Hand-over after the visit to the bracket customer

They stamp a left and a right bracket, one pair a stroke, from mild steel strip 1.2 mm thick and 232 mm wide. Their toolroom is building the lower half of a progressive die. They want the upper half from us: it pierces, trims, bends and parts off the pair. We expect to sell one such tool a year.

What is fixed:
- Strip layout: pitch 64.5 mm, with 8 mm round holes for locating the strip.
- Press: 800 kN, two-point slide, 40 strokes a minute, 22 mm T-slots to DIN 650 with M20 bolts.
- Lower half: 38 mm guide posts with cages of 5 mm balls. They will place the posts to our drawing.

What they ask for:
- At most 1,050 x 750 mm on the slide, 210 mm high and 500 kg, which is their bench hoist.
- At most 70% of the press force in normal running.
- One million pairs before the cutting tools are replaced, with a regrind about every 100,000 strokes.
- Bends within 0.1 mm of the round holes. Their feeder is not that good by itself.
- Setters sometimes close the press with no strip in it. The full 800 kN must then do no damage.
- Riggers lift both halves together, about 1,000 kg, and may end up on two lifting points. Those two must carry four times that.
- It must not go onto the lower half the wrong way round.
- A chipped shaped tool must come out alone, without the plates being taken apart.
- The strip is oily and slugs fly about. The sides of any moving gap should be screened. The press has its own light curtain.

They grease once a shift and will do no other daily care. Price aim for our half: 45,000 euro.

The designer's answer:

**What the strip asks of the press**

The layout has about 1,075 mm of cut edge. At 1.2 mm and 250 N/mm2 that is 300 N per millimetre, or 322 kN: 274 kN where the strip is pierced and trimmed, 48 kN where the brackets are parted. I estimate 50 kN for bending. Stripping takes about a tenth of the cutting force, so 27 and 5 kN.

**Stroke and gap**

The deepest bend needs a punch 12 mm out of the clamping face. At rest it should lie 2 mm behind that face, so the sprung plates travel 14 mm. Cutting tips then rest 11 mm behind the face: 11 mm, 1.2 mm of strip and 1.8 mm of entry make the 14. I leave 4 mm more behind the strippers for regrinding, so the gap is 18 mm.

**Fixed punches make the bends**

The pad could bend the strip by spring force. Twelve springs would then need 50 kN before they move, 4.2 kN each. At 141 N/mm that is 30 mm of preload, and 44 mm at the bottom: 49% of an 89 mm spring, where 30% is the limit. So the strippers only clamp. Fixed punches bend into the lower die, reaching 3, 5, 7 and 12 mm, and a wiper 7 mm.

**Springs buried in the stack**

Springs standing between punch plate and stripper would need 84 mm there instead of 18, and the half would grow from 183 to 249 mm. Instead they pass through the punch and backing plates into pockets 26 mm deep. Sixteen serve the cutting stripper and twelve the forming stripper. Preload is 5 mm. At the bottom they are compressed 19 mm, or 21%, and push with 43 and 32 kN. As the tips leave the strip, 3 mm later, they still give 36 and 27 kN.

**Two sections at two heights**

The forming stripper could be one hardened plate 61 mm thick, about 97 kg of tool steel D2 before holes. Against the price aim I split it: a 31 mm carrier in steel C45 and a 30 mm D2 pad of about 17 kg, only where the strip is clamped. The cutting stripper is one 31 mm D2 plate. A 31 mm mild steel riser brings its stack up to match, so the punches on it are 65 mm long instead of 96. They stand 37 mm out of the punch plate instead of 68; bending stiffness goes with the cube, so they are six times as stiff.

The C45 shoe is 930 x 566 x 45 mm. At 60 mm it would add about 60 kg and bring the half to 495 kg, with next to nothing left under the hoist limit.

**Punches that come out alone**

Shaped cutting punches keep one section from foot to tip; only the heels on two of them add height. They stand on a 12 mm hardened backing plate and are screwed from behind through 15 mm holes in shoe and riser, so they draw out through the stripper. The backing plate earns its place here: the slot punch's foot is 12 mm wide over its 15 mm hole. An M8 screw at 35 N m also presses its head on with about 22 kN over 69 mm2, or 318 MPa, above the 235 MPa yield of mild steel. The flange, tab and step punches are screwed from the face into the shoe and have a thread for a puller.

**Finding the strip**

Twenty-two pilots stand 9 mm out of the face, 2 mm of it full diameter, 0.03 mm under the 8 mm holes. They enter before the strippers land. Sprung ejectors push the strip 3 mm, which clears that 2 mm land. Eight 20 mm pins guide the strippers and enter the lower die ahead of the pilots.

**Corners, stops and lifting**

Corner guides beyond the plate ends would make the half at least 882 + 2 x 72 = 1,026 mm long, close to the limit. They go beside the plates, where the lugs need a strip of shoe just as wide anyway. One is set in 5 mm, and the inner pins are not symmetrical end for end.

Four 36 mm stop posts take 200 kN each. The smallest end face, 34 mm outside and 18 mm inside, is 653 mm2: 306 MPa, within C45 tempered to 28 HRC. The shoe under them sees 246 MPa, and 43 MPa more from the post's own M10 screw: 289 MPa, just under the 305 MPa yield of soft C45.

Each lug must hold 20 kN. With the sling at the far end of its 33 mm neck, a 32 mm round sees 660 N m / 3,217 mm3 = 205 MPa, also within the yield of C45. The lug pries on its inner edge, so its outer M16 screw takes at most 20 x 105 / 56 = 38 kN, less than the 62 kN it is tightened to.

**Making one**

One die pays for no patterns or press tools. Plates are milled, drilled and ground; punch seats and outlines are wire-cut, which wants rounded inside corners and straight walls. Hardened pieces are tapped before hardening. Pins, pilots and round punches are turned, hardened and ground. Guards are laser-cut sheet. Those at the sides have bent, welded feet; those at the ends are bent to the outline of the plates and screwed to the ends of the punch plates, on welded spacers. Blocks that share a height are ground as a set.

Die springs, stripper bolts, graphite-plugged bushes, screws and dowels are bought in catalogue sizes. Screws get thread lock, because they hang over the work.

**Order of assembly**

1. Lugs and riser go on the shoe.
2. Each stack is built on the bench: pins and round punches from behind, backing plate, shaped punches, their screws. Both stacks are then screwed and dowelled down.
3. Bending punches, offset risers and inserts follow, then the die springs.
4. The loaded strippers are drawn down by their bolts. Their bushes cure on the pins.
5. Guards, guide holders and stop posts follow. The main bushes are bonded last, on their posts.

**Check against the brief**

- Size: met, 930 x 650 x 183 mm over lugs and pins, within 1,050 x 750 x 210 mm.
- Mass: met, about 435 kg of the 500 kg allowed.
- Press force: met by estimate. 322 + 50 + 75 = 447 kN, 56% where 70% is allowed.
- Life: to be tested. Fifteen regrinds of 0.2 mm use 3 mm of the 4 mm reserve, enough for 1.5 million strokes if the interval holds.
- Bends to holes: to be tested. Play in pilots, pins and seats adds up to about 0.055 mm a side, before errors of position. Those of both halves must be added before release.
- Closing without strip: to be tested. The posts have strength to spare, but the shoe under them has only 5% in hand, and that with the four sharing the load evenly. Before release the posts must grow to 40 mm, which brings the shoe to 226 MPa; the model still has 36 mm.
- Lifting: missed in part. The lugs hold by calculation with upright slings, 205 MPa at the neck (sloping ones have still to be worked out), but this half has no tie to hold the lower one. Before release it needs transport ties bolted between the two shoes, any two of them carrying four times the lower half's 565 kg, or 22 kN; the lower shoe needs threads for them, which go on our drawing. Their length and shape have to be worked out from the height of the lower half and the width of its shoe, which the toolroom must give us first. The model does not have the ties yet.
- One way only: met, with the ball cages on the posts.
- Shaped tools out alone: met. Round punches still need their stack taken off, because their heads lie under the punch plate.
- Screened sides: met. The side guards reach 4 and 3 mm past the gaps, the end guards 4 mm. Each long guard laps 10 mm behind the short one; 30 mm shorter, it would leave 20 mm open between them. A flat sheet across the ends would bar the clamping bolts, so the end guards follow the notches in the plates, with at least 57 mm left for nut and spanner. They also turn the corners and run 60 mm along the plates, inside the side guards. The strippers pass them with 2.7 mm to spare.
- Greasing once a shift: met for the main guides; the inner bushes lubricate themselves.
- T-slots and posts: met in size, six 24 mm slots for M20 and 48 mm bush bores for 38 + 2 x 5 mm. Whether our slots line up with the slide's isn't shown; the customer must give us their spacing.
- Price: not costed. Bought parts and toolroom hours must be added up against the 45,000 euro before we offer.

Weak spots: the cutting force acts about 170 mm toward the entry, so this half needs the two-point slide, and we have yet to ask what off-centre load that takes. For regrinding it must leave the slide, because the stripper bolts come out from the back; so do the screws of the shaped cutting punches and wipers. The rails beside the pad lie 1 and 3 mm lower than the resting step and tab punches, so they limit a whipping strip but do not shield those two. That stays open: rails 24 mm thick instead of 20 would stand 1 mm above the higher punch, but are not in the model yet.

design.py (build123d, millimetres) builds the pieces and their assembly, and ends with product, the parts list, where each made piece names the folder of its shop programs. Its other words: bodies: what moves as one, the first standing still; joins: how the copies of a body hold; joints: a tree, each at 0 in the pose drawn; holds_by: the pair that keeps a setting, or hand, or load; stops: copies that meet at the end of a range; springs: their two ends; order: each copy with the way it comes from, and how far; show: about six seconds of the product at work; part_of: the larger machine; yearly: how many are made in a year; spec: the ratings, loads, sizes and flows of such a product; tolerances: datums, sizes and fits that matter, by piece. Part 1 of 2:

FILE: design.py
"""Upper half of a progressive die for a left and a right bracket, lying face up.

The strip runs toward -x, through the cutting section and then the forming section.
The strippers only clamp it. Every bend is made by a fixed punch and points into the lower die, so the flat pad never meets one.
Plates and shaped punches share one datum in x and y: the shoe's exit end, on the strip's centre line.
Each has its own back at z = 0.
"""
import math
from typing import NamedTuple

from build123d import *


FRONT, REAR = -1, 1
SIDES = (FRONT, REAR)
UP = (Align.CENTER, Align.CENTER, Align.MIN)


def on(side, points):
    """Places or corners of the rear side, put on the given side."""
    return [(x, side * y, *radius) for x, y, *radius in points]


def both(*points):
    return on(FRONT, points) + on(REAR, points)


def symmetric(half):
    return half + on(FRONT, half)[::-1]


def rectangle(x0, x1, y0, y1):
    return [(x0, y0), (x1, y0), (x1, y1), (x0, y1)]


def rounded(corners, radius):
    """Corners as (x, y, radius); those that name a radius keep it."""
    return [(*corner, radius)[:3] for corner in corners]


def spread(points, seats):
    """The holes of a block at each of its seats (x, y, turned by 0 or 180)."""
    return [(x + (-u if turn else u), y + (-v if turn else v)) for x, y, turn in seats for u, v in points]


# Strip and stroke
STRIP_T, STRIP_W, PITCH = 1.2, 232, 64.5  # thickness and width
CHANNEL_W, CHANNEL_DEPTH = 264, 1
TRAVEL, PRESS_FORCE = 14, 800e3
RESERVE = 4  # left behind the strippers at the bottom of the stroke, for sharpening, thick strip or a slug
GAP = TRAVEL + RESERVE
PUNCH_ENTRY = 1.8  # into the lower die

# Plate stack
SHOE_L, SHOE_W, SHOE_T, SHOE_R, SHOE_EDGE = 930, 566, 45, 5, 2
PLATE_W, PLATE_R, EDGE = 368, 2, 1
FORM_X, CUT_X = (12, 570), (573, 894)
RISER_T, BACKING_T, PUNCH_PLATE_T = 31, 12, 28  # division of the stacks
STRIPPER_T, PAD_T = 31, 30
FORM_BACKING_Z = SHOE_T
FORM_PLATE_Z = FORM_BACKING_Z + BACKING_T
FORM_PUNCH_Z = FORM_PLATE_Z + PUNCH_PLATE_T
CARRIER_Z = FORM_PUNCH_Z + GAP
PAD_Z = CARRIER_Z + STRIPPER_T
CUT_BACKING_Z = SHOE_T + RISER_T
CUT_PLATE_Z = CUT_BACKING_Z + BACKING_T
STRIPPER_Z = CUT_PLATE_Z + PUNCH_PLATE_T + GAP
FACE_Z = PAD_Z + PAD_T
WORK_Z = FACE_Z - TRAVEL  # the strip's near face at the bottom of the stroke
TIP_Z = WORK_Z + (STRIP_T + PUNCH_ENTRY)

# How far each forming tool comes out of the pad, in the order in which the strip meets them
# The first three sink the wing in stages, the fourth wipes its rim, the last turns down the end of the narrow arm
REACH = {"offset": 3, "step": 5, "tab": 7, "flange": 12, "wiper": 7}
FORM_H = {tool: WORK_Z + reach - FORM_PLATE_Z for tool, reach in REACH.items()}

# Fits
PRESS, RUN, EJECTOR_PLAY = 0.02, 0.03, 0.1  # on the diameter
LINER_BOND, BUSH_BOND = 0.05, 0.3  # on the diameter: the bushes are bonded while they sit on their pins and posts, which lines them up
DOWEL_OVER, DOWEL_GRIP, DOWEL_SLIP = 0.01, 0.01, 0.015  # m6 dowels: tight in an under-size hole, a push fit in the over-size hole of what they locate
SEAT_GAP, GUIDE_GAP, FREE_GAP = 0.01, 0.02, 0.5  # round a punch in punch plate, stripper and carrier
ZONES, WIRE_PLACE = {"grind": 0.01, "wire": 0.01, "sink": 0.01, "ream": 0.08}, 0.005  # position of round holes (diameter), and of wire-cut walls (plus or minus)

# Clamping: slots for M20 bolts in T-slots 22 (DIN 650); the notches in the plates leave room for the nuts at the ends
SLOT_W, SIDE_SLOTS, END_SLOT_IN = 24, both((317, 238), (SHOE_L - 317, 238)), 26  # length of the end slots
EXIT_NOTCH_X, EXIT_NOTCH_D, EXIT_NOTCH_R = 36, 68, 8
ENTRY_NOTCH_X, ENTRY_NOTCH_D = 908, 80
SOCKET, SOCKET_D, SOCKET_DEPTH = (707, -SHOE_W / 2, SHOE_T / 2), 18, 10  # a blind hole in the front edge

# Main guides, for standard die posts of 38 with cages of 5 mm balls; these belong to the lower half
GUIDE_IN, GUIDE_Y, GUIDE_KEY = 65, 244, (4, 3)  # the rear guide at the entry is set in: the half goes onto its posts one way only
GUIDES = [(GUIDE_IN, -GUIDE_Y), (SHOE_L - GUIDE_IN, -GUIDE_Y), (GUIDE_IN, GUIDE_Y), (SHOE_L - GUIDE_IN - GUIDE_KEY[0], GUIDE_Y - GUIDE_KEY[1])]
HOLDER_L, HOLDER_W, HOLDER_R, HOLDER_H = 126, 72, 3, 68
SPACER_T, FLANGE_T, BOSS_D, RELIEF_D, RELIEF_DEPTH = 22, 26, 70, 90, 3
BUSH_D, BUSH_BORE, POST_CLEARANCE = 60, 48, 50
HOLDER_SCREWS = both((-50, 22), (50, 22))
HOLDER_DOWELS = [(-50, 0), (50, 0)]  # blind in the holder, and reamed from the back of the shoe

# Stop posts, lifting lugs and guards
POSTS, POST_D, POST_H, POST_SEAT = both((238, 260), (704, 260)), 36, 105, 45
LUG_X, LUG_Y = (162, 772), 244
LUG_W, LUG_L, LUG_H, LUG_CHAMFER = 48, 72, 40, 3
NECK_D, NECK_L, NECK_R, LUG_HEAD_D, LUG_HEAD_T = 32, 33, 3, 75, 12
LUG_SCREWS = both((0, 20))
GUARD_Y, GUARD_T = {"Long guard": 194, "Short guard": 200}, 2.66
GUARDS = {"Long guard": (6, 574, 62), "Short guard": (570, 324, 92)}  # start, length, height: past the gap behind the stripper
FEET_X = {"Long guard": (271, 506), "Short guard": (656,)}
FOOT_W, FOOT_L, FOOT_H, FOOT_R, FOOT_HOLE = 34, 51, 40, 3, 28
EXIT_END, ENTRY_END = (FORM_X[0], -1), (CUT_X[1], 1)  # x of the punch plate's end, and the way it faces
END_GUARD_L, END_GUARD_H, END_GUARD_Y = 60, 50, (-143, -60, 60, 143)  # length round the corners, height, places of the screws
GUARD_SPACER_D, END_THREAD = 16, 13  # the spacers are cut from the guards' sheet, and keep them clear of the strippers

# Inner guides
PIN_D, PIN_HEAD_D, PIN_HEAD_T, PIN_TOP_Z, PIN_LEAD, CENTRE_D = 20, 24, 5, 183, 3, 4
LINER_D, LINER_L = 30, 30  # self-lubricating bushes
GUIDE_BLOCKS = [(62, -159, 0), (507, -159, 0), (62, 159, 180), (519, 159, 180)]  # one is offset: the halves close one way only
GUIDE_BLOCK = (100, 50, PAD_T + CHANNEL_DEPTH)
GUIDE_BLOCK_SCREWS = [(-38, 13.5), (38, 13.5), (-27, -13.5), (31, -13.5)]
GUIDE_BLOCK_DOWELS = [(-37, -1), (27, 1)]
FORM_PINS = spread([(0, 0)], GUIDE_BLOCKS)
CUT_PINS = both((598, 158), (870, 158))
BALANCE_BLOCKS = both((205, 160, 0), (319, 160, 0))
BALANCE_BLOCK, BALANCE_SCREWS = (90, 40, GUIDE_BLOCK[2]), [(-12, -7), (33, 7)]

# Pilots and ejectors
PIERCE_X, PILOT_Y, PILOT_ROWS = 840, 40, 11
PILOT_X = [PIERCE_X - PITCH * (row + 1) for row in range(PILOT_ROWS)]
CUT_PILOTS = both(*[(x, PILOT_Y) for x in PILOT_X if x > CUT_X[0]])
PAD_PILOTS = both(*[(x, PILOT_Y) for x in PILOT_X if x < CUT_X[0]])
PILOT_D, PILOT_HEAD_D, PILOT_HEAD_T, PILOT_PROUD, PILOT_NOSE, PILOT_TIP_D = 8, 10, 6, 9, 7, 2
PILOT_M, PILOT_SEAT, PILOT_GRIP = 4, 14, 8  # in the cutting stripper they have no head: they stand in blind seats, screwed from behind
SHEDDER = (21, 54)  # over the finished bracket
PAD_EJECTORS = both(*[(x + u, y + v) for x, y in PAD_PILOTS if y > 0 for u, v in ((-13, 5), (13, -4))], SHEDDER)
CUT_EJECTORS = both((596, 41), (634, 45), (660, 36), (699, 49), (725, 41), (761, 41), (790, 41))
OFFSET_EJECTORS = [(539, 85), (556, 85)]
EJECTOR_D, EJECTOR_HEAD_D, EJECTOR_HEAD_T, EJECTOR_BORE, EJECTOR_TRAVEL = 6, 8, 3, 8.5, 3  # they push the strip past the pilots' land
EJECTOR_SPRING = {"wire": 0.8, "outer": 7.5, "active_coils": 5, "free_length": 16, "fitted_length": 12}
EJECTOR_ROOM = EJECTOR_SPRING["fitted_length"] + EJECTOR_HEAD_T
EJECTOR_PLUG, PLUG_SINK = 10, 1  # screw plugs, one diameter long, below the cutting stripper's back
PLUG_Z = STRIPPER_Z + PLUG_SINK
PILOT_Z, EJECTOR_Z = FACE_Z - PILOT_SEAT, PLUG_Z + EJECTOR_PLUG

# Die springs (ISO 10243, heavy) and stripper bolts (ISO 7379, picked to equal length)
SPRING_HOLE, SPRING_OD, SPRING_ID, SPRING_POCKET = 32, 30.7, 16.8, 26
DIE_SPRING_FREE, DIE_SPRING_RATE = 89, 141
DIE_SPRING_FITTED = SPRING_POCKET + BACKING_T + PUNCH_PLATE_T + GAP
FORM_SPRINGS = both((90, 95), (212, 115), (340, 120), (472, 115)) + [(x, 0) for x in (98, 250, 380, 500)]
CUT_SPRINGS = both((598, 96), (710, 76), (865, 84), (660, 158), (735, 158), (808, 158)) + [(x, 0) for x in (601, 654, 777, 845)]
BOLT_D, BOLT_M, BOLT_THREAD, BOLT_NECK_D, BOLT_NECK_L = 16, 12, 18, 9.6, 4
BOLT_HEAD_D, BOLT_HEAD_T, BOLT_KEY, CUT_BOLT_L, FORM_BOLT_L = 24, 10, 8, 100, 70
PAD_BOLTS, EXIT_BOLTS = both((222, 44), (542, 50)), both((53, 77))
FORM_BOLTS = both((130, 169), (446, 169)) + PAD_BOLTS + EXIT_BOLTS
CUT_BOLTS = both((628, 163), (844, 163), (598, 57)) + [(812, 15), (749, -24)]

# Screws and dowels of the fixed stacks
FORM_SCREWS, FORM_DOWELS = both((35, 118), (200, 165), (380, 165), (550, 145)), [(100, -165), (480, 165)]
CUT_SCREWS, CUT_DOWELS = both((588, 128), (697, 160), (878, 125)), both((771, 165))
STACK_SEAT, INSERT_SEAT, FORM_GRIP = 12, 10, 63
ACCESS_D = 15  # through shoe and riser to the screws of the shaped punches, which then draw out through the stripper

# Threads for eye bolts in the plates over 20 kg
EYE_M, EYE_DEPTH = 12, 22
FORM_EYES, CUT_EYES = both((235, 160), (340, 160)), both((733, 115))
CARRIER_EYES, PAD_EYES = [(412, -156), (422, 157)], EXIT_BOLTS  # the forming stripper hangs on all four
STRIPPER_EYES = [(694, 157), (677, -156), (787, 114), (795, -144)]

# Tooling holes, by which the plates are screwed down for milling
FORM_TOOLING = both((180, 160), (472, 86))
CUT_TOOLING = [(613, 143), (638, -141)] + both((855, 143))


class Trim(NamedTuple):
    """A cutting punch: it stands on the backing plate and is screwed from behind."""
    corners: list
    screws: list
    m: int = 8
    base: float = CUT_PLATE_Z
    heel: tuple = ()  # a band beside the strip, from y to y, that enters the die first and takes the side thrust
    vented: bool = False  # the first screw's hole runs on to the face, and breaks the oil film under the slug


TRIM_R, HEEL_H, HEEL_Y, VENT_L = 1, 4, STRIP_W / 2 + 2, 40
NOTCH_X, NOTCH_Y, NOTCH_L = 843, (-124, -105), PITCH + 0.1  # the side notch lets the strip feed one pitch; the pilots draw back the rest
SLOT_CORNERS = [(752, 53), (783, 53), (783, 65), (760, 65), (760, 75), (765, 80), (760, 85), (752, 77)]
END_CORNERS = [(44, 39), (53, 39), (67, 26), (75, 26), (75, 33), (80, 37), (80, 43), (75, 47), (75, 56), (44, 56)]
SLOT_SCREW, END_SCREW = [(768, 59)], [(66, 46)]
TRIMS = {
    "Centre punch": Trim(symmetric([(733, 2), (724, 3), (720, 10), (720, 28), (712, 28), (699, 40), (690, 40), (690, 34),
                                    (682, 34), (682, 27), (688, 22), (688, 3), (679, 2)]), both((704, 14))),
    "Pitch punch": Trim(rectangle(NOTCH_X - NOTCH_L, NOTCH_X, *NOTCH_Y), [(794, -114), (827, -114)], heel=(NOTCH_Y[0], -HEEL_Y)),
    "Front wing punch": Trim([(622, -118), (676, -118), (676, -106), (669, -104), (667, -93), (658, -89), (658, -77),
                              (630, -77), (630, -83), (637, -85), (637, -93), (622, -106)], [(648, -90), (648, -109)], vented=True),
    "Rear wing punch": Trim([(620, 124), (620, 107), (637, 93), (637, 85), (630, 83), (630, 77), (658, 77), (658, 89),
                             (667, 93), (669, 104), (689, 106), (689, 124)], [(650, 101), (672, 115)], heel=(HEEL_Y, 124), vented=True),
    "Front slot punch": Trim(on(FRONT, SLOT_CORNERS), on(FRONT, SLOT_SCREW), 6),
    "Rear slot punch": Trim(SLOT_CORNERS, SLOT_SCREW, 6),
    "Parting punch": Trim(rounded([(126, -24), (180, -24), (180, 24), (135, 24), (126, 15)], 4), [(136, -4), (170, 4)],
                          base=FORM_PLATE_Z, vented=True),
    "Front end punch": Trim(on(FRONT, END_CORNERS), on(FRONT, END_SCREW), base=FORM_PLATE_Z),
    "Rear end punch": Trim(END_CORNERS, END_SCREW, base=FORM_PLATE_Z),
}
CUT_TRIMS = [trim for trim in TRIMS.values() if trim.base == CUT_PLATE_Z]
FORM_TRIMS = [trim for trim in TRIMS.values() if trim.base == FORM_PLATE_Z]

# Round punches, with the heads and shanks of ISO 8020
SHANK_D, PUNCH_HEAD_D, PUNCH_HEAD_T, POINT_L, POINT_TAPER = 10, 13, 5, 25, 3
HOLE_D = 5
PILOT_PUNCHES, HOLE_PUNCHES = both((PIERCE_X, PILOT_Y)), both((808, 58), (810, 89))
ROUND_PUNCHES = PILOT_PUNCHES + HOLE_PUNCHES


class Form(NamedTuple):
    """A forming punch of the rear side: it stands on the backing plate, in a seat through the punch plate, and passes through the carrier."""
    corners: list
    height: float
    m: int
    screws: list
    puller: list  # a thread by which it is drawn out of its seat
    nose: list = []
    mouth: float = 0  # the first counterbore opens so wide to the exit side


FORM_R, NOSE_H, FORM_EDGE_R = 2, 8, 1.5
FORMS = {
    "flange": Form([(139, 84), (179, 84), (179, 117), (174, 122), (151, 122), (139, 110)], FORM_H["flange"], 8, [(151, 99), (166, 111)], [(169, 95)]),
    "tab": Form(rectangle(248, 301, 76, 120), FORM_H["tab"], 10, [(257.5, 97), (289, 105)], [(272, 107)], mouth=14),
    "step": Form([(380, 75), (434, 75), (442, 92), (442, 139), (380, 139)], FORM_H["step"] - NOSE_H, 10, [(397, 110), (430, 117)], [(411, 124)],
                 [(380, 75), (434, 75), (434, 86), (422, 98, 4), (411, 98, 4), (411, 82, 7), (380, 82)]),
}
WIPER, WIPERS, WIPER_SCREWS = rectangle(-6.5, 6.5, -20, 20), both((122, 77, 0)), both((0, 11))  # seated likewise, screwed from behind
FORM_SEATS = [on(side, form.corners) for form in FORMS.values() for side in SIDES] + [spread(WIPER, [seat]) for seat in WIPERS]

# The offset inserts are punches too: they stand on risers on the punch plate, in notches of the carrier
OFFSET_X, OFFSET_Y, OFFSET_T = 498.5, (73.5, 123), FACE_Z - EJECTOR_Z
OFFSET_Z = WORK_Z + REACH["offset"] - OFFSET_T
OFFSET_INSERT = rounded([(OFFSET_X, OFFSET_Y[0]), (FORM_X[1], OFFSET_Y[0]), (561, OFFSET_Y[1], 8), (OFFSET_X, OFFSET_Y[1])], FORM_R)
OFFSET_NOTCHES = [on(side, rectangle(OFFSET_X, CUT_X[0], *OFFSET_Y)) for side in SIDES]
OFFSET_SCREWS, OFFSET_DOWELS = [(510, 87), (518, 113), (537, 113)], [(506, 103), (551, 113)]

# Forming pad and its inserts
PAD_R, INSERT_T = 2, 20
PAD_HALF = [(FORM_X[1], 73), (444, 73), (444, 68), (427, 68), (427, 73), (373, 73), (373, 55, 5), (306, 55, 5), (306, 73),
            (241, 73), (241, 84), (181, 84), (181, 76), (140, 76), (140, 56), (115, 56), (115, 97), (FORM_X[0], 97)]
RAMP_X, RAMP_W, RAMP_DEPTH = 500, 10, 3  # lead-in bevels for wings that trimming has curled; nothing is formed on them
PAD_SCREWS = both((25, 77), (117, 28), (288, 24), (382, 60), (455, 60), (555, 24))
PAD_DOWELS = [(162, -56), (559, 47)]
PAD_EDGE_SCREWS = both((203, 67), (232, 67))
PAD_RELIEFS = both((494, 56)) + on(FRONT, PAD_DOWELS) + [(291, -59), (274, 63)]
PAD_VENTS = both((189, 77))
RIB_RELIEF = rounded(rectangle(215, 232, -2.5, 2.5), 2)
LONG_RAIL = rounded([(303, 73.5), (306.5, 73.5), (306.5, 55.5, 5), (372.5, 55.5, 5), (372.5, 73.5), (378, 73.5), (378, 97), (303, 97)], 1)
LONG_RAIL_SCREWS = [(321, 66), (344, 66)]
SHORT_RAIL, SHORT_RAILS, SHORT_RAIL_SCREW = (54, 23, INSERT_T), both((471, 85, 0)), [(17, 0)]
SHORT_RAIL_BACK_SCREW = [(-16, 0)]
CARRIER_RELIEFS = [(359, -103)]
CARRIER_VENTS = both((132, 141)) + [(209, -92), (330, 137), (38, -104)]

# Cutting stripper: air vents, and room for strip guides, lifters and a misfeed stop; these belong to the lower half
WINDOWS = [rounded(rectangle(*box), 7) for box in ((706, 751, 104, 133), (818, 863, 104, 133), (720, 758, -131, -102))]
STOP_GROOVE, STOP_CROSS, STOP_DEPTH = (772, -138, 22), (774, -161, 38, 12), 14  # x, y, width; x, y, length, width
PITCH_STOP = rounded(rectangle(764, NOTCH_X - NOTCH_L + 2 * TRIM_R, *NOTCH_Y), TRIM_R)  # room for the stop that the notch's shoulder meets
LIFTER_RELIEFS = [(731, 85), (693, -82)]
STRIPPER_VENTS = both((598, 96), (865, 84), (583, 173)) + [
    (652, 158), (759, 152), (808, 157), (694, 79), (759, 26), (601, 0), (654, 0),
    (728, -64), (715, -151), (832, -153), (885, -173), (772, -176)]

# Fasteners
THREAD_PITCH = {4: 0.7, 6: 1, 8: 1.25, 10: 1.5, 12: 1.75, 16: 2}
TAP_DRILL = {4: 3.3, 6: 5, 8: 6.8, 10: 8.5, 12: 10.2, 16: 14}
CLEARANCE = {4: 4.5, 6: 6.6, 8: 9, 10: 11, 16: 17.5}
COUNTERBORE = {4: 8, 6: 11, 8: 14, 10: 18}
CAP_HEAD = {4: (7, 3), 6: (10, 5), 8: (13, 6), 10: (16, 8), 16: (24, 14)}  # ISO 4762: head, key
WASHER_BORE, WASHER_D, WASHER_T = 17, 30, 3  # ISO 7089 M16
DOWEL_IN = {6: 14, 8: 16, 10: 22}  # how far a dowel stands in the plate below


class Holes(NamedTuple):
    """One row of a hole chart."""
    kind: str  # jig (drilled first of all), drill, flat (flat-bottomed), tap, ream, and last wire, sink (both spark-eroded) or grind
    d: float
    at: list
    depth: float = 0  # 0: through
    back: bool = False  # measured from the back


def tapped(m, at, depth, back=False, vented=False):
    return [Holes("drill", TAP_DRILL[m], at, 0 if vented else depth + 3 * THREAD_PITCH[m], back), Holes("tap", m, at, depth, back)]


def screw_seats(m, at, depth, back=False):
    return [Holes("drill", CLEARANCE[m], at, 0, back), Holes("flat", COUNTERBORE[m], at, depth, back)]


def dowel_seats(d, at):
    """Reamed under size, with a smaller hole right through to knock the dowel out."""
    return [Holes("ream", d - DOWEL_GRIP, at, DOWEL_IN[d] + 1), Holes("drill", d - 2, at)]


def passages(springs, bolts, tooling, depth=0):
    return [Holes("flat", SPRING_HOLE, springs, depth), Holes("drill", BOLT_D + 1, bolts), Holes("jig", CLEARANCE[6], tooling)]


def backing_holes(screws, dowels, trims):
    """The hardened backing plates are only clamped, and clear the dowels."""
    return [Holes("drill", CLEARANCE[10], screws + dowels)] + [Holes("drill", CLEARANCE[trim.m], trim.screws) for trim in trims]


def eyes(at):
    return tapped(EYE_M, at, EYE_DEPTH, vented=True)


def punch_plate_holes(screws, dowels, pins):
    return screw_seats(10, screws, STACK_SEAT) + [
        Holes("ream", 10 + DOWEL_SLIP, dowels), Holes("grind", PIN_D, pins), Holes("flat", PIN_HEAD_D + 1, pins, PIN_HEAD_T, True)]


CUT_PASSAGES, FORM_PASSAGES = passages(CUT_SPRINGS, CUT_BOLTS, CUT_TOOLING), passages(FORM_SPRINGS, FORM_BOLTS, FORM_TOOLING)
GUIDE_SEATS = [(x, y, 0) for x, y in GUIDES]
LUGS = [(x, side * LUG_Y, 90 + 90 * side) for side in SIDES for x in LUG_X]
FEET = [(x, side * (GUARD_Y[name] + GUARD_T), 90 + 90 * side) for name, xs in FEET_X.items() for side in SIDES for x in xs]
FOOT_SCREWS = spread([(0, -FOOT_HOLE)], FEET)
BLOCK_SCREWS = spread(GUIDE_BLOCK_SCREWS, GUIDE_BLOCKS) + spread(BALANCE_SCREWS, BALANCE_BLOCKS)
BLOCK_DOWELS, INSERT_DOWELS = spread(GUIDE_BLOCK_DOWELS, GUIDE_BLOCKS), both(*OFFSET_DOWELS)
RAIL_SCREWS, RAIL_BACK_SCREWS = spread(SHORT_RAIL_SCREW, SHORT_RAILS), spread(SHORT_RAIL_BACK_SCREW, SHORT_RAILS)
CUT_ACCESS = [place for trim in CUT_TRIMS for place in trim.screws]
FORM_ACCESS = [place for trim in FORM_TRIMS for place in trim.screws] + spread(WIPER_SCREWS, WIPERS)
PILOT_DEPTH, EJECTOR_DEPTH = PILOT_Z - STRIPPER_Z, EJECTOR_Z - STRIPPER_Z
SHANK_ROOM = TIP_Z - POINT_L + GAP + 1 - STRIPPER_Z

SHOE_HOLES = [
    Holes("flat", POST_CLEARANCE, GUIDES), Holes("flat", SPRING_HOLE, FORM_SPRINGS, SPRING_POCKET),
    Holes("drill", BOLT_D + 1, FORM_BOLTS + CUT_BOLTS), Holes("drill", ACCESS_D, FORM_ACCESS + CUT_ACCESS),
    Holes("flat", BOLT_HEAD_D + 2, FORM_BOLTS, CARRIER_Z - FORM_BOLT_L, True),
    Holes("flat", BOLT_HEAD_D + 2, CUT_BOLTS, STRIPPER_Z - CUT_BOLT_L, True),
    *tapped(10, FORM_SCREWS + CUT_SCREWS + POSTS + spread(HOLDER_SCREWS, GUIDE_SEATS), 24),
    *tapped(16, spread(LUG_SCREWS, LUGS), 31), *tapped(8, FOOT_SCREWS, 17),
    *[row for form in FORMS.values() for row in tapped(form.m, both(*form.screws), 19)],
    *dowel_seats(10, FORM_DOWELS + CUT_DOWELS), Holes("ream", 8 - DOWEL_GRIP, spread(HOLDER_DOWELS, GUIDE_SEATS))]
RISER_HOLES = passages(CUT_SPRINGS, CUT_BOLTS, CUT_TOOLING, SPRING_POCKET) + eyes(CUT_EYES) + [
    Holes("drill", CLEARANCE[10], CUT_SCREWS), Holes("ream", 10 + DOWEL_SLIP, CUT_DOWELS), Holes("drill", ACCESS_D, CUT_ACCESS)]
CUT_BACKING_HOLES = CUT_PASSAGES + backing_holes(CUT_SCREWS, CUT_DOWELS, CUT_TRIMS)
FORM_BACKING_HOLES = FORM_PASSAGES + backing_holes(FORM_SCREWS, FORM_DOWELS, FORM_TRIMS) + [
    Holes("drill", CLEARANCE[6], spread(WIPER_SCREWS, WIPERS)), *[Holes("drill", CLEARANCE[form.m], both(*form.screws)) for form in FORMS.values()]]
CUT_PLATE_HOLES = CUT_PASSAGES + punch_plate_holes(CUT_SCREWS, CUT_DOWELS, CUT_PINS) + eyes(CUT_EYES) + [
    Holes("wire", SHANK_D, ROUND_PUNCHES), Holes("flat", PUNCH_HEAD_D + 1, ROUND_PUNCHES, PUNCH_HEAD_T, True)]
FORM_PLATE_HOLES = FORM_PASSAGES + punch_plate_holes(FORM_SCREWS, FORM_DOWELS, FORM_PINS) + eyes(FORM_EYES) + [
    Holes("ream", 6 - DOWEL_GRIP, INSERT_DOWELS), *tapped(8, both(*OFFSET_SCREWS), 19, vented=True)]
STRIPPER_HOLES = [
    Holes("wire", LINER_D + LINER_BOND, CUT_PINS), Holes("drill", 10, LIFTER_RELIEFS), Holes("drill", 5, STRIPPER_VENTS), Holes("jig", 5, CUT_TOOLING),
    Holes("grind", PILOT_D + 2 * GUIDE_GAP, PILOT_PUNCHES), Holes("wire", HOLE_D + 2 * GUIDE_GAP, HOLE_PUNCHES),
    Holes("flat", SHANK_D + 1, ROUND_PUNCHES, SHANK_ROOM, True),
    Holes("sink", PILOT_D, CUT_PILOTS, STRIPPER_T - PILOT_DEPTH), *screw_seats(PILOT_M, CUT_PILOTS, PILOT_DEPTH - PILOT_GRIP, back=True),
    Holes("ream", EJECTOR_D, CUT_EJECTORS), Holes("flat", EJECTOR_BORE, CUT_EJECTORS, EJECTOR_DEPTH + EJECTOR_ROOM, True),
    Holes("tap", EJECTOR_PLUG, CUT_EJECTORS, EJECTOR_DEPTH + 3, True),
    *tapped(BOLT_M, CUT_BOLTS, BOLT_THREAD + 4, back=True, vented=True), *eyes(STRIPPER_EYES)]
CARRIER_HOLES = [
    Holes("drill", PIN_D + 1, FORM_PINS), Holes("drill", 10, CARRIER_RELIEFS), Holes("drill", 5, CARRIER_VENTS),
    Holes("ream", 6 - DOWEL_GRIP, BLOCK_DOWELS), Holes("grind", 8 - DOWEL_GRIP, PAD_DOWELS), Holes("jig", CLEARANCE[6], FORM_TOOLING),
    *tapped(8, BLOCK_SCREWS + RAIL_SCREWS, 18), *tapped(6, PAD_EDGE_SCREWS, 14),
    *screw_seats(8, PAD_SCREWS + both(*LONG_RAIL_SCREWS), INSERT_SEAT, back=True), *screw_seats(6, RAIL_BACK_SCREWS, INSERT_SEAT, back=True),
    *tapped(BOLT_M, FORM_BOLTS, BOLT_THREAD + 4, back=True, vented=True), *eyes(CARRIER_EYES)]
PAD_HOLES = [
    Holes("wire", PILOT_D, PAD_PILOTS), Holes("flat", PILOT_HEAD_D + 0.5, PAD_PILOTS, PILOT_HEAD_T, True),
    Holes("ream", EJECTOR_D, PAD_EJECTORS), Holes("flat", EJECTOR_BORE, PAD_EJECTORS, EJECTOR_ROOM, True),
    Holes("grind", 8 + DOWEL_SLIP, PAD_DOWELS), Holes("drill", 9, PAD_BOLTS),
    Holes("drill", 8, PAD_RELIEFS), Holes("drill", 6.6, PAD_VENTS), *tapped(10, PAD_EYES, EYE_DEPTH, vented=True),
    *screw_seats(6, PAD_EDGE_SCREWS, INSERT_SEAT), *tapped(8, PAD_SCREWS, 16, back=True, vented=True)]
GUIDE_BLOCK_HOLES = [*screw_seats(8, GUIDE_BLOCK_SCREWS, INSERT_SEAT),
                     Holes("grind", 6 + DOWEL_SLIP, GUIDE_BLOCK_DOWELS), Holes("grind", LINER_D + LINER_BOND, [(0, 0)])]
BALANCE_HOLES = screw_seats(8, BALANCE_SCREWS, INSERT_SEAT)
SHORT_RAIL_HOLES = screw_seats(8, SHORT_RAIL_SCREW, INSERT_SEAT) + tapped(6, SHORT_RAIL_BACK_SCREW, 11, back=True)
LONG_RAIL_HOLES = tapped(8, LONG_RAIL_SCREWS, 0, vented=True)
WIPER_HOLES = tapped(6, WIPER_SCREWS, 16, back=True) + tapped(6, WIPER_SCREWS[:1], 12)  # the thread in the face takes a puller
OFFSET_RISER_HOLES = [Holes("drill", CLEARANCE[8], OFFSET_SCREWS), Holes("ream", 6 - DOWEL_GRIP, OFFSET_DOWELS)]
SPACER_HOLES = [Holes("drill", CLEARANCE[10], HOLDER_SCREWS), Holes("ream", 8 + DOWEL_SLIP, HOLDER_DOWELS)]
HOLDER_HOLES = [Holes("drill", CLEARANCE[10], HOLDER_SCREWS),
                Holes("drill", 7.8, HOLDER_DOWELS, DOWEL_IN[8] + 2, True), Holes("ream", 8 + DOWEL_SLIP, HOLDER_DOWELS, DOWEL_IN[8], True)]
LUG_HOLES = [Holes("drill", CLEARANCE[16], LUG_SCREWS)]
PILOT_HOLES = tapped(PILOT_M, [(0, 0)], 10, back=True)


def trim_holes(trim):
    vent = [Holes("drill", TAP_DRILL[trim.m], trim.screws[:1], *end) for end in ((VENT_L, False), (TIP_Z - trim.base - VENT_L + 1, True))]
    return tapped(trim.m, trim.screws, 16, back=True) + vent * trim.vented


def form_holes(form, side):
    screws = on(side, form.screws)
    return [Holes("drill", CLEARANCE[form.m], screws, FORM_GRIP + 1, True), Holes("flat", COUNTERBORE[form.m], screws, form.height - FORM_GRIP),
            *tapped(8, on(side, form.puller), 16)]


def offset_holes(side):
    ejectors = on(side, OFFSET_EJECTORS)
    return [*screw_seats(8, on(side, OFFSET_SCREWS), INSERT_SEAT), Holes("grind", 6 + DOWEL_SLIP, on(side, OFFSET_DOWELS)),
            Holes("ream", EJECTOR_D, ejectors), Holes("flat", EJECTOR_BORE, ejectors, EJECTOR_ROOM, True)]


def outline(corners, gap=0):
    """A polygon with a radius at each corner, grown by a gap."""
    with BuildSketch() as sketch:
        turning = sum(a[0] * b[1] - a[1] * b[0] for a, b in zip(corners, corners[1:] + corners[:1]))
        Polygon(*[corner[:2] for corner in (corners if turning > 0 else corners[::-1])], align=None)
        for x, y, radius in corners:
            fillet(sketch.vertices().sort_by_distance((x, y, 0))[0], radius)
        if gap:
            offset(amount=gap)
    return sketch.sketch


def plate(shape, thickness, chart, openings=(), edge=EDGE):
    """A plate with chamfered rims, the holes of its chart, and shaped openings (corners, gap)."""
    with BuildPart() as piece:
        extrude(shape, thickness, dir=(0, 0, 1))
        if edge:
            chamfer(piece.edges().filter_by(Plane.XY), edge)
        for row in chart:
            depth = row.depth or thickness
            with Locations(*[(x, y, 0 if row.back else thickness - depth) for x, y in row.at]):
                Cylinder(row.d / 2, depth, align=UP, mode=Mode.SUBTRACT)
        for corners, gap in openings:
            extrude(outline(corners, gap), thickness, dir=(0, 0, 1), mode=Mode.SUBTRACT)
    return piece.part


def block(size, chart, radius=PLATE_R, edge=EDGE):
    length, width, height = size
    with BuildSketch() as shape:
        RectangleRounded(length, width, radius)
    return plate(shape.sketch, height, chart, edge=edge)


def trim_openings(trims, gap):
    return [(rounded(trim.corners, TRIM_R), gap) for trim in trims]


FORM_PLATE_OPENINGS = trim_openings(FORM_TRIMS, SEAT_GAP) + [(rounded(seat, FORM_R), SEAT_GAP) for seat in FORM_SEATS]
CARRIER_OPENINGS = trim_openings(FORM_TRIMS, FREE_GAP) + [(rounded(seat, FORM_R), FREE_GAP) for seat in FORM_SEATS + OFFSET_NOTCHES]
PAD_OPENINGS = trim_openings(FORM_TRIMS, GUIDE_GAP) + [(RIB_RELIEF, 0)]
STRIPPER_OPENINGS = trim_openings(CUT_TRIMS, GUIDE_GAP) + [(PITCH_STOP, GUIDE_GAP)] + [(window, 0) for window in WINDOWS]
FORM_CORNERS = rounded(rectangle(*FORM_X, -PLATE_W / 2, PLATE_W / 2), PLATE_R)
PAD_CORNERS = rounded(symmetric(PAD_HALF), PAD_R)


def forming_shape(corners=FORM_CORNERS):
    with BuildSketch() as shape:
        add(outline(corners))
        SlotCenterToCenter(2 * EXIT_NOTCH_X, EXIT_NOTCH_D, mode=Mode.SUBTRACT)
        fillet(shape.vertices().group_by(Axis.X)[0].sort_by_distance((0, 0, 0))[:2], EXIT_NOTCH_R)
    return shape.sketch


def cutting_shape():
    with BuildSketch() as shape:
        Polygon(*rectangle(*CUT_X, -PLATE_W / 2, PLATE_W / 2), align=None)
        with Locations((ENTRY_NOTCH_X, 0)):
            Circle(ENTRY_NOTCH_D / 2, mode=Mode.SUBTRACT)
        fillet(shape.vertices(), PLATE_R)
    return shape.sketch


def shoe_shape():
    with BuildSketch() as shape:
        Rectangle(SHOE_L, SHOE_W, align=(Align.MIN, Align.CENTER))
        for x, y in SIDE_SLOTS:
            SlotCenterPoint((x, math.copysign(SHOE_W / 2, y)), (x, y), SLOT_W, mode=Mode.SUBTRACT)
        with Locations((0, 0), (SHOE_L, 0)):
            SlotCenterToCenter(2 * END_SLOT_IN, SLOT_W, mode=Mode.SUBTRACT)
        fillet([v for axis in (Axis.X, Axis.Y) for end in (0, -1) for v in shape.vertices().group_by(axis)[end]], SHOE_R)
    return shape.sketch


def make_shoe():
    with BuildPart() as shoe:
        Box(SHOE_L, SHOE_W, SHOE_T, align=(Align.MIN, Align.CENTER, Align.MIN))
        chamfer(shoe.edges().filter_by(Plane.XY), SHOE_EDGE)
        add(plate(shoe_shape(), SHOE_T, SHOE_HOLES, edge=0), mode=Mode.INTERSECT)
        with Locations(Location(SOCKET, (-90, 0, 0))):
            Cylinder(SOCKET_D / 2, SOCKET_DEPTH, align=UP, mode=Mode.SUBTRACT)
    return shoe.part


def make_riser():
    return plate(cutting_shape(), RISER_T, RISER_HOLES)


def make_cutting_backing_plate():
    return plate(cutting_shape(), BACKING_T, CUT_BACKING_HOLES)


def make_forming_backing_plate():
    return plate(forming_shape(), BACKING_T, FORM_BACKING_HOLES)


def on_end(end, z, off=0):
    """Places of the end guard's screws on the end of a punch plate, facing outward."""
    x, way = end
    return [Location((x + way * off, y, z + PUNCH_PLATE_T / 2), (0, 90 * way, 0)) for y in END_GUARD_Y]


def end_threads(piece, end):
    """A punch plate with the threads for its end guard."""
    with BuildPart() as threaded:
        add(piece)
        with Locations(*on_end(end, 0)):
            for row in tapped(6, [(0, 0)], END_THREAD):
                Cylinder(row.d / 2, row.depth, align=(Align.CENTER, Align.CENTER, Align.MAX), mode=Mode.SUBTRACT)
    return threaded.part


def make_cutting_punch_plate():
    return end_threads(plate(cutting_shape(), PUNCH_PLATE_T, CUT_PLATE_HOLES, trim_openings(CUT_TRIMS, SEAT_GAP)), ENTRY_END)


def make_forming_punch_plate():
    return end_threads(plate(forming_shape(), PUNCH_PLATE_T, FORM_PLATE_HOLES, FORM_PLATE_OPENINGS), EXIT_END)


def make_cutting_stripper():
    with BuildPart() as stripper:
        add(plate(cutting_shape(), STRIPPER_T, STRIPPER_HOLES, STRIPPER_OPENINGS))
        with Locations((sum(CUT_X) / 2, 0, STRIPPER_T)):
            Box(SHOE_L, CHANNEL_W, 2 * CHANNEL_DEPTH, mode=Mode.SUBTRACT)
        with BuildSketch(Plane.XY.offset(STRIPPER_T)):
            SlotCenterPoint((STOP_GROOVE[0], -PLATE_W / 2), STOP_GROOVE[:2], STOP_GROOVE[2])
            with Locations(STOP_CROSS[:2]):
                SlotOverall(*STOP_CROSS[2:])
        extrude(amount=-STOP_DEPTH, mode=Mode.SUBTRACT)
    return stripper.part


def make_stripper_carrier():
    return plate(forming_shape(), STRIPPER_T, CARRIER_HOLES, CARRIER_OPENINGS)


def make_forming_pad():
    rim = PAD_HALF[0][1]
    with BuildPart() as pad:
        add(plate(forming_shape(PAD_CORNERS), PAD_T, PAD_HOLES, PAD_OPENINGS, edge=0))
        with BuildSketch(Plane.YZ.offset(RAMP_X)):
            Polygon((rim - RAMP_W, PAD_T), (rim, PAD_T - RAMP_DEPTH), (rim, PAD_T), align=None)
            mirror(about=Plane.YZ)
        extrude(amount=FORM_X[1] - RAMP_X, dir=(1, 0, 0), mode=Mode.SUBTRACT)
    return pad.part


def make_guide_block():
    return block(GUIDE_BLOCK, GUIDE_BLOCK_HOLES)


def make_balance_block():
    return block(BALANCE_BLOCK, BALANCE_HOLES)


def make_short_rail():
    return block(SHORT_RAIL, SHORT_RAIL_HOLES)


def forming_tool(corners, height, chart, nose=()):
    """A block, with its nose if it has one. The strip is drawn over the radius round its top."""
    with BuildPart() as tool:
        add(plate(outline(rounded(corners, FORM_R)), height, chart, edge=0))
        if nose:
            with BuildSketch(Plane.XY.offset(height)):
                add(outline(rounded(nose, FORM_R)))
            extrude(amount=NOSE_H)
        fillet(tool.faces().sort_by(Axis.Z)[-1].outer_wire().edges(), FORM_EDGE_R)
    return tool.part


def make_wiper_insert():
    return forming_tool(WIPER, FORM_H["wiper"], WIPER_HOLES)


def make_long_rail():
    return plate(outline(LONG_RAIL), INSERT_T, LONG_RAIL_HOLES, edge=0)


def make_offset_insert(side):
    return forming_tool(on(side, OFFSET_INSERT), OFFSET_T, offset_holes(side))


def make_offset_riser():
    return plate(outline(OFFSET_INSERT), OFFSET_Z - FORM_PUNCH_Z, OFFSET_RISER_HOLES)


def make_trim_punch(trim):
    shape, length = outline(rounded(trim.corners, TRIM_R)), TIP_Z - trim.base
    with BuildPart() as punch:
        add(plate(shape, length, trim_holes(trim), edge=0))
        if trim.heel:
            with BuildSketch(Plane.XY.offset(length)):
                add(shape)
                Polygon(*rectangle(*CUT_X, *trim.heel), align=None, mode=Mode.INTERSECT)
            extrude(amount=HEEL_H)
    return punch.part


def make_form_punch(form, side):
    with BuildPart() as punch:
        add(forming_tool(on(side, form.corners), form.height, form_holes(form, side), on(side, form.nose)))
        if form.mouth:
            with Locations((*on(side, form.screws)[0], FORM_GRIP)):
                Box(COUNTERBORE[form.m], form.mouth, form.height, align=(Align.MAX, Align.CENTER, Align.MIN), mode=Mode.SUBTRACT)
    return punch.part


def make_holder_spacer():
    with BuildPart() as spacer:
        add(block((HOLDER_L, HOLDER_W, SPACER_T), SPACER_HOLES, HOLDER_R))
        Hole(POST_CLEARANCE / 2)
    return spacer.part


def make_guide_holder():
    with BuildPart() as holder:
        add(block((HOLDER_L, HOLDER_W, FLANGE_T), HOLDER_HOLES, HOLDER_R, edge=0))
        chamfer(holder.faces().sort_by(Axis.Z)[0].outer_wire().edges(), EDGE)
        with Locations((0, 0, FLANGE_T)):
            Cylinder(RELIEF_D / 2, 2 * RELIEF_DEPTH, mode=Mode.SUBTRACT)
        Cylinder(BOSS_D / 2, HOLDER_H, align=UP)
        Hole(BUSH_D / 2)
        chamfer(holder.edges().group_by(Axis.Z)[-1], EDGE)
    return holder.part


def bush(outside, bore, length):
    with BuildPart() as piece:
        Cylinder(outside / 2, length, align=UP)
        Hole(bore / 2)
        chamfer(piece.edges().filter_by(GeomType.CIRCLE), EDGE)
    return piece.part


def make_guide_bush():
    return bush(BUSH_D - BUSH_BOND, BUSH_BORE, HOLDER_H)


def make_stripper_bush():
    return bush(LINER_D, PIN_D, LINER_L)


def make_stop_post():
    with BuildPart() as post:
        Cylinder(POST_D / 2, POST_H, align=UP)
        chamfer(post.edges().filter_by(GeomType.CIRCLE), EDGE)
        with Locations((0, 0, POST_H)):
            CounterBoreHole(CLEARANCE[10] / 2, COUNTERBORE[10] / 2, POST_SEAT)
    return post.part


def make_lifting_lug():
    with BuildPart() as lug:
        with Locations(Location((0, LUG_L / 2, LUG_H / 2), (90, 0, 0))):
            Cylinder(LUG_HEAD_D / 2, LUG_L + NECK_L + LUG_HEAD_T, align=UP)
        chamfer(lug.edges().sort_by(Axis.Y)[0], LUG_CHAMFER)
        with BuildSketch(Plane.XY.offset(LUG_H / 2)):
            with Locations((NECK_D / 2, -LUG_L / 2)):
                RectangleRounded(LUG_HEAD_D, NECK_L, NECK_R, align=(Align.MIN, Align.MAX))
        revolve(axis=Axis((0, 0, LUG_H / 2), (0, 1, 0)), mode=Mode.SUBTRACT)
        with BuildSketch():
            Rectangle(LUG_W, LUG_L + NECK_L)
            with Locations((0, -(LUG_L + NECK_L) / 2)):
                Rectangle(2 * LUG_HEAD_D, LUG_L, align=(Align.CENTER, Align.MAX))
        extrude(amount=LUG_H, mode=Mode.INTERSECT)
        with Locations(*LUG_SCREWS):
            Hole(CLEARANCE[16] / 2)
    return lug.part


def turned(steps):
    """A solid of revolution from (diameter, z) corners, back to tip."""
    with BuildPart() as piece:
        with BuildSketch(Plane.XZ):
            Polygon((0, 0), *[(d / 2, z) for d, z in steps], (0, steps[-1][1]), align=None)
        revolve(axis=Axis.Z)
    return piece.part


def headed(head_d, head_t, d):
    return [(head_d, 0), (head_d, head_t), (d, head_t)]


def guide_pin_steps(base):
    length, seat, run = PIN_TOP_Z - base, PIN_D + PRESS, PIN_D - RUN
    return headed(PIN_HEAD_D, PIN_HEAD_T, seat) + [
        (seat, PUNCH_PLATE_T - PIN_LEAD), (run, PUNCH_PLATE_T), (run, length - PIN_LEAD), (PIN_D - 2 * EDGE, length)]


def round_punch_steps(d):
    length, seat = TIP_Z - CUT_PLATE_Z, SHANK_D + PRESS
    return headed(PUNCH_HEAD_D, PUNCH_HEAD_T, seat) + [(seat, length - POINT_L - POINT_TAPER), (d, length - POINT_L), (d, length)]


def pilot_steps(base):
    d = PILOT_D - RUN
    foot = headed(PILOT_HEAD_D, PILOT_HEAD_T, d) if base == PAD_Z else [(d, 0)]
    return foot + [(d, FACE_Z - base + PILOT_PROUD - PILOT_NOSE)]


def ejector_steps(thickness):
    length, d = thickness - EJECTOR_SPRING["fitted_length"] + EJECTOR_TRAVEL, EJECTOR_D - EJECTOR_PLAY
    return headed(EJECTOR_HEAD_D, EJECTOR_HEAD_T, d) + [(d, length - EDGE / 2), (d - EDGE, length)]


def make_guide_pin(base):
    with BuildPart() as pin:
        add(turned(guide_pin_steps(base)))
        with Locations(Location((0, 0, PIN_TOP_Z - base), (180, 0, 0))):
            Cone(CENTRE_D / 2, 0, CENTRE_D / 2 / math.tan(math.radians(30)), align=UP, mode=Mode.SUBTRACT)
    return pin.part


def make_round_punch(d):
    return turned(round_punch_steps(d))


def make_pilot(base):
    d, shoulder = pilot_steps(base)[-1]
    with BuildPart() as pilot:
        add(turned(pilot_steps(base)))
        with BuildSketch(Plane.XZ):
            with BuildLine():
                nose = TangentArc((d / 2, shoulder), (PILOT_TIP_D / 2, shoulder + PILOT_NOSE), tangent=(0, 1))
                Polyline(nose @ 1, (0, shoulder + PILOT_NOSE), (0, shoulder), nose @ 0)
            make_face()
        revolve(axis=Axis.Z)
    return pilot.part


def make_short_pilot():
    with BuildPart() as pilot:
        add(make_pilot(PILOT_Z))
        for row in PILOT_HOLES:
            Cylinder(row.d / 2, row.depth, align=UP, mode=Mode.SUBTRACT)
    return pilot.part


def make_ejector(thickness):
    return turned(ejector_steps(thickness))


def make_ejector_spring():
    with BuildPart() as spring:
        Cylinder(EJECTOR_SPRING["outer"] / 2, EJECTOR_SPRING["fitted_length"], align=UP)
        Hole(EJECTOR_SPRING["outer"] / 2 - EJECTOR_SPRING["wire"])
    return spring.part


def make_guard(name):
    _, length, height = GUARDS[name]
    with BuildPart() as guard:
        with BuildSketch():
            RectangleRounded(length, height, PLATE_R, align=(Align.MIN, Align.MIN))
        extrude(amount=GUARD_T)
    return guard.part


def make_guard_foot():
    with BuildPart() as foot:
        with BuildSketch(Plane.YZ) as section:
            Polygon((0, 0), (0, FOOT_H), (-GUARD_T, FOOT_H), (-GUARD_T, GUARD_T), (-FOOT_L, GUARD_T), (-FOOT_L, 0), align=None)
            fillet(section.vertices().sort_by_distance((-GUARD_T, GUARD_T, 0))[0], FOOT_R)
            fillet(section.vertices().sort_by_distance((0, 0, 0))[0], FOOT_R + GUARD_T)
        extrude(amount=FOOT_W / 2, both=True)
        with Locations((0, -FOOT_HOLE)):
            Hole(CLEARANCE[8] / 2)
    return foot.part


def grown(shape, gap):
    with BuildSketch() as sketch:
        add(shape)
        offset(amount=gap)
    return sketch.sketch


def make_end_guard(shape, end):
    """A sheet bent round the end of a plate, in and out of its bolt notch."""
    with BuildPart() as guard:
        with BuildSketch():
            add(grown(shape, 2 * GUARD_T))
            add(grown(shape, GUARD_T), mode=Mode.SUBTRACT)
            with Locations((end[0], 0)):
                Rectangle(2 * END_GUARD_L, SHOE_W, mode=Mode.INTERSECT)
        extrude(amount=END_GUARD_H, dir=(0, 0, 1))
        with Locations(*on_end(end, 0)):
            Cylinder(CLEARANCE[6] / 2, 6 * GUARD_T, mode=Mode.SUBTRACT)
    return guard.part


def make_guard_spacer():
    with BuildPart() as spacer:
        Cylinder(GUARD_SPACER_D / 2, GUARD_T, align=UP)
        Hole(CLEARANCE[6] / 2)
    return spacer.part


def make_die_spring():
    coils = int(DIE_SPRING_FITTED / (0.22 * SPRING_HOLE))
    with BuildPart() as spring:
        Cylinder(SPRING_OD / 2, DIE_SPRING_FITTED, align=UP)
        Hole(SPRING_ID / 2)
        with BuildSketch(Plane.XZ):  # the gaps between the coils, as rings
            with Locations(*[(SPRING_OD / 2, DIE_SPRING_FITTED * k / coils) for k in range(1, coils)]):
                Rectangle(0.3 * (SPRING_OD - SPRING_ID), 0.35 * DIE_SPRING_FITTED / coils)
        revolve(axis=Axis.Z, mode=Mode.SUBTRACT)
    return spring.part


def socket_screw(steps, key, depth):
    """A screw from (diameter, z) corners, tip to head, with a hexagon socket."""
    with BuildPart() as screw:
        with BuildSketch(Plane.XZ):
            Polygon((0, steps[0][1]), *[(d / 2, z) for d, z in steps], (0, steps[-1][1]), align=None)
        revolve(axis=Axis.Z)
        with BuildSketch(Plane.XY.offset(steps[-1][1])):
            RegularPolygon(key / 2, 6, major_radius=False)
        extrude(amount=-depth, mode=Mode.SUBTRACT)
    return screw.part


def make_cap_screw(m, length):
    head, key = CAP_HEAD[m]
    return socket_screw([(m - 1.2, -length), (m, 0.6 - length), (m, 0), (head, 0), (head, 0.9 * m), (head - 0.2 * m, m)], key, 0.55 * m)


def make_plug(m):
    return socket_screw([(m - 1.2, -m), (m, 0.6 - m), (m, 0)], m / 2, 0.4 * m)


def make_stripper_bolt(length):
    return socket_screw([(BOLT_M - 2, -BOLT_THREAD), (BOLT_M, 1 - BOLT_THREAD), (BOLT_M, -BOLT_NECK_L), (BOLT_NECK_D, -BOLT_NECK_L),
                         (BOLT_NECK_D, 0), (BOLT_D, 0), (BOLT_D, length), (BOLT_HEAD_D, length), (BOLT_HEAD_D, length + BOLT_HEAD_T)],
                        BOLT_KEY, 0.66 * BOLT_HEAD_T)


def make_dowel(d, length):
    return turned([(0.9 * d, 0), (d + DOWEL_OVER, 0.2 * d), (d + DOWEL_OVER, length - 0.08 * d), (0.84 * d, length)])


def make_washer():
    with BuildPart() as washer:
        Cylinder(WASHER_D / 2, WASHER_T, align=UP)
        Hole(WASHER_BORE / 2)
    return washer.part


def at(points, z, flip=False):
    """A location for each (x, y) or (x, y, turn), at one height."""
    return [Location((x, y, z), (180 * flip, 0, sum(turn))) for x, y, *turn in points]


def trim_screws(trims, m):
    return [place for trim in trims if trim.m == m for place in at(trim.screws, trim.base - BACKING_T, flip=True)]


def form_screws(m):
    return [place for form in FORMS.values() if form.m == m for place in at(both(*form.screws), FORM_PLATE_Z + FORM_GRIP)]


SCREWS = {  # thread, length, places
    "Holder screw": (10, 65, at(spread(HOLDER_SCREWS, GUIDE_SEATS), SHOE_T + SPACER_T + FLANGE_T)),
    "Post screw": (10, 80, at(POSTS, SHOE_T + POST_H - POST_SEAT)),
    "Lug screw": (16, 70, at(spread(LUG_SCREWS, LUGS), SHOE_T + LUG_H + WASHER_T)),
    "Guard screw": (8, 16, at(FOOT_SCREWS, SHOE_T + GUARD_T)),
    "End guard screw": (6, 16, on_end(EXIT_END, FORM_PLATE_Z, 2 * GUARD_T) + on_end(ENTRY_END, CUT_PLATE_Z, 2 * GUARD_T)),
    "Forming stack screw": (10, 45, at(FORM_SCREWS, FORM_PUNCH_Z - STACK_SEAT)),
    "Cutting stack screw": (10, 80, at(CUT_SCREWS, CUT_PLATE_Z + PUNCH_PLATE_T - STACK_SEAT)),
    "Trim punch screw": (8, 25, trim_screws(CUT_TRIMS, 8)),
    "Slot punch screw": (6, 25, trim_screws(CUT_TRIMS, 6)),
    "Parting punch screw": (8, 25, trim_screws(FORM_TRIMS, 8)),
    "Flange punch screw": (8, 90, form_screws(8)),
    "Form punch screw": (10, 90, form_screws(10)),
    "Pad screw": (8, 35, at(PAD_SCREWS + both(*LONG_RAIL_SCREWS), CARRIER_Z + INSERT_SEAT, flip=True)),
    "Pad edge screw": (6, 30, at(PAD_EDGE_SCREWS, FACE_Z - INSERT_SEAT)),
    "Wiper screw": (6, 25, at(spread(WIPER_SCREWS, WIPERS), FORM_BACKING_Z, flip=True)),
    "Guide block screw": (8, 35, at(BLOCK_SCREWS, PAD_Z + GUIDE_BLOCK[2] - INSERT_SEAT)),
    "Insert screw": (8, 70, at(both(*OFFSET_SCREWS), OFFSET_Z + OFFSET_T - INSERT_SEAT)),
    "Rail screw": (8, 25, at(RAIL_SCREWS, PAD_Z + INSERT_T - INSERT_SEAT)),
    "Rail back screw": (6, 30, at(RAIL_BACK_SCREWS, CARRIER_Z + INSERT_SEAT, flip=True)),
    "Pilot screw": (PILOT_M, 16, at(CUT_PILOTS, PILOT_Z - PILOT_GRIP, flip=True)),
}
DOWELS = {  # diameter, length, places, top of the plate below
    "Holder dowel": (8, 50, spread(HOLDER_DOWELS, GUIDE_SEATS), SHOE_T),
    "Forming stack dowel": (10, 60, FORM_DOWELS, SHOE_T),
    "Cutting stack dowel": (10, 90, CUT_DOWELS, SHOE_T),
    "Pad dowel": (8, 32, PAD_DOWELS, PAD_Z),
    "Guide block dowel": (6, 24, BLOCK_DOWELS, PAD_Z),
    "Offset riser dowel": (6, 24, INSERT_DOWELS, FORM_PUNCH_Z),
    "Insert dowel": (6, 24, INSERT_DOWELS, OFFSET_Z),
}
SHORT_EJECTORS = [(x, y, EJECTOR_Z) for x, y in CUT_EJECTORS] + [(x, y, OFFSET_Z) for x, y in both(*OFFSET_EJECTORS)]
LONG_EJECTORS = [(x, y, PAD_Z) for x, y in PAD_EJECTORS]  # where their springs stand


def place(piece, places):
    return [location * piece for location in places]


def screws(name):
    m, length, places = SCREWS[name]
    return place(make_cap_screw(m, length), places)


def dowels(name):
    d, length, points, z = DOWELS[name]
    return place(make_dowel(d, length), at(points, z - DOWEL_IN[d]))


def trim_punch(name):
    return Pos(Z=TRIMS[name].base) * make_trim_punch(TRIMS[name])


def guards(name):
    return place(make_guard(name), [Location((GUARDS[name][0], y, SHOE_T), (90, 0, 0)) for y in (-GUARD_Y[name], GUARD_Y[name] + GUARD_T)])


def on_springs(seats):
    return [Pos(x, y, z + EJECTOR_SPRING["fitted_length"]) for x, y, z in seats]


if __name__ == "__main__":
    assembly = Compound(children=[
        Location() * make_shoe(),  # Shoe-1
        *place(make_holder_spacer(), at(GUIDES, SHOE_T)),  # Holder spacer
        *place(make_guide_holder(), at(GUIDES, SHOE_T + SPACER_T)),  # Guide holder

        *place(make_guide_bush(), at(GUIDES, SHOE_T + SPACER_T)),  # Guide bush
        *place(make_stop_post(), at(POSTS, SHOE_T)),  # Stop post
        *place(make_lifting_lug(), at(LUGS, SHOE_T)),  # Lifting lug
        *place(make_washer(), at(spread(LUG_SCREWS, LUGS), SHOE_T + LUG_H)),  # Lug washer
        *guards("Long guard"),  # Long guard
        *guards("Short guard"),  # Short guard
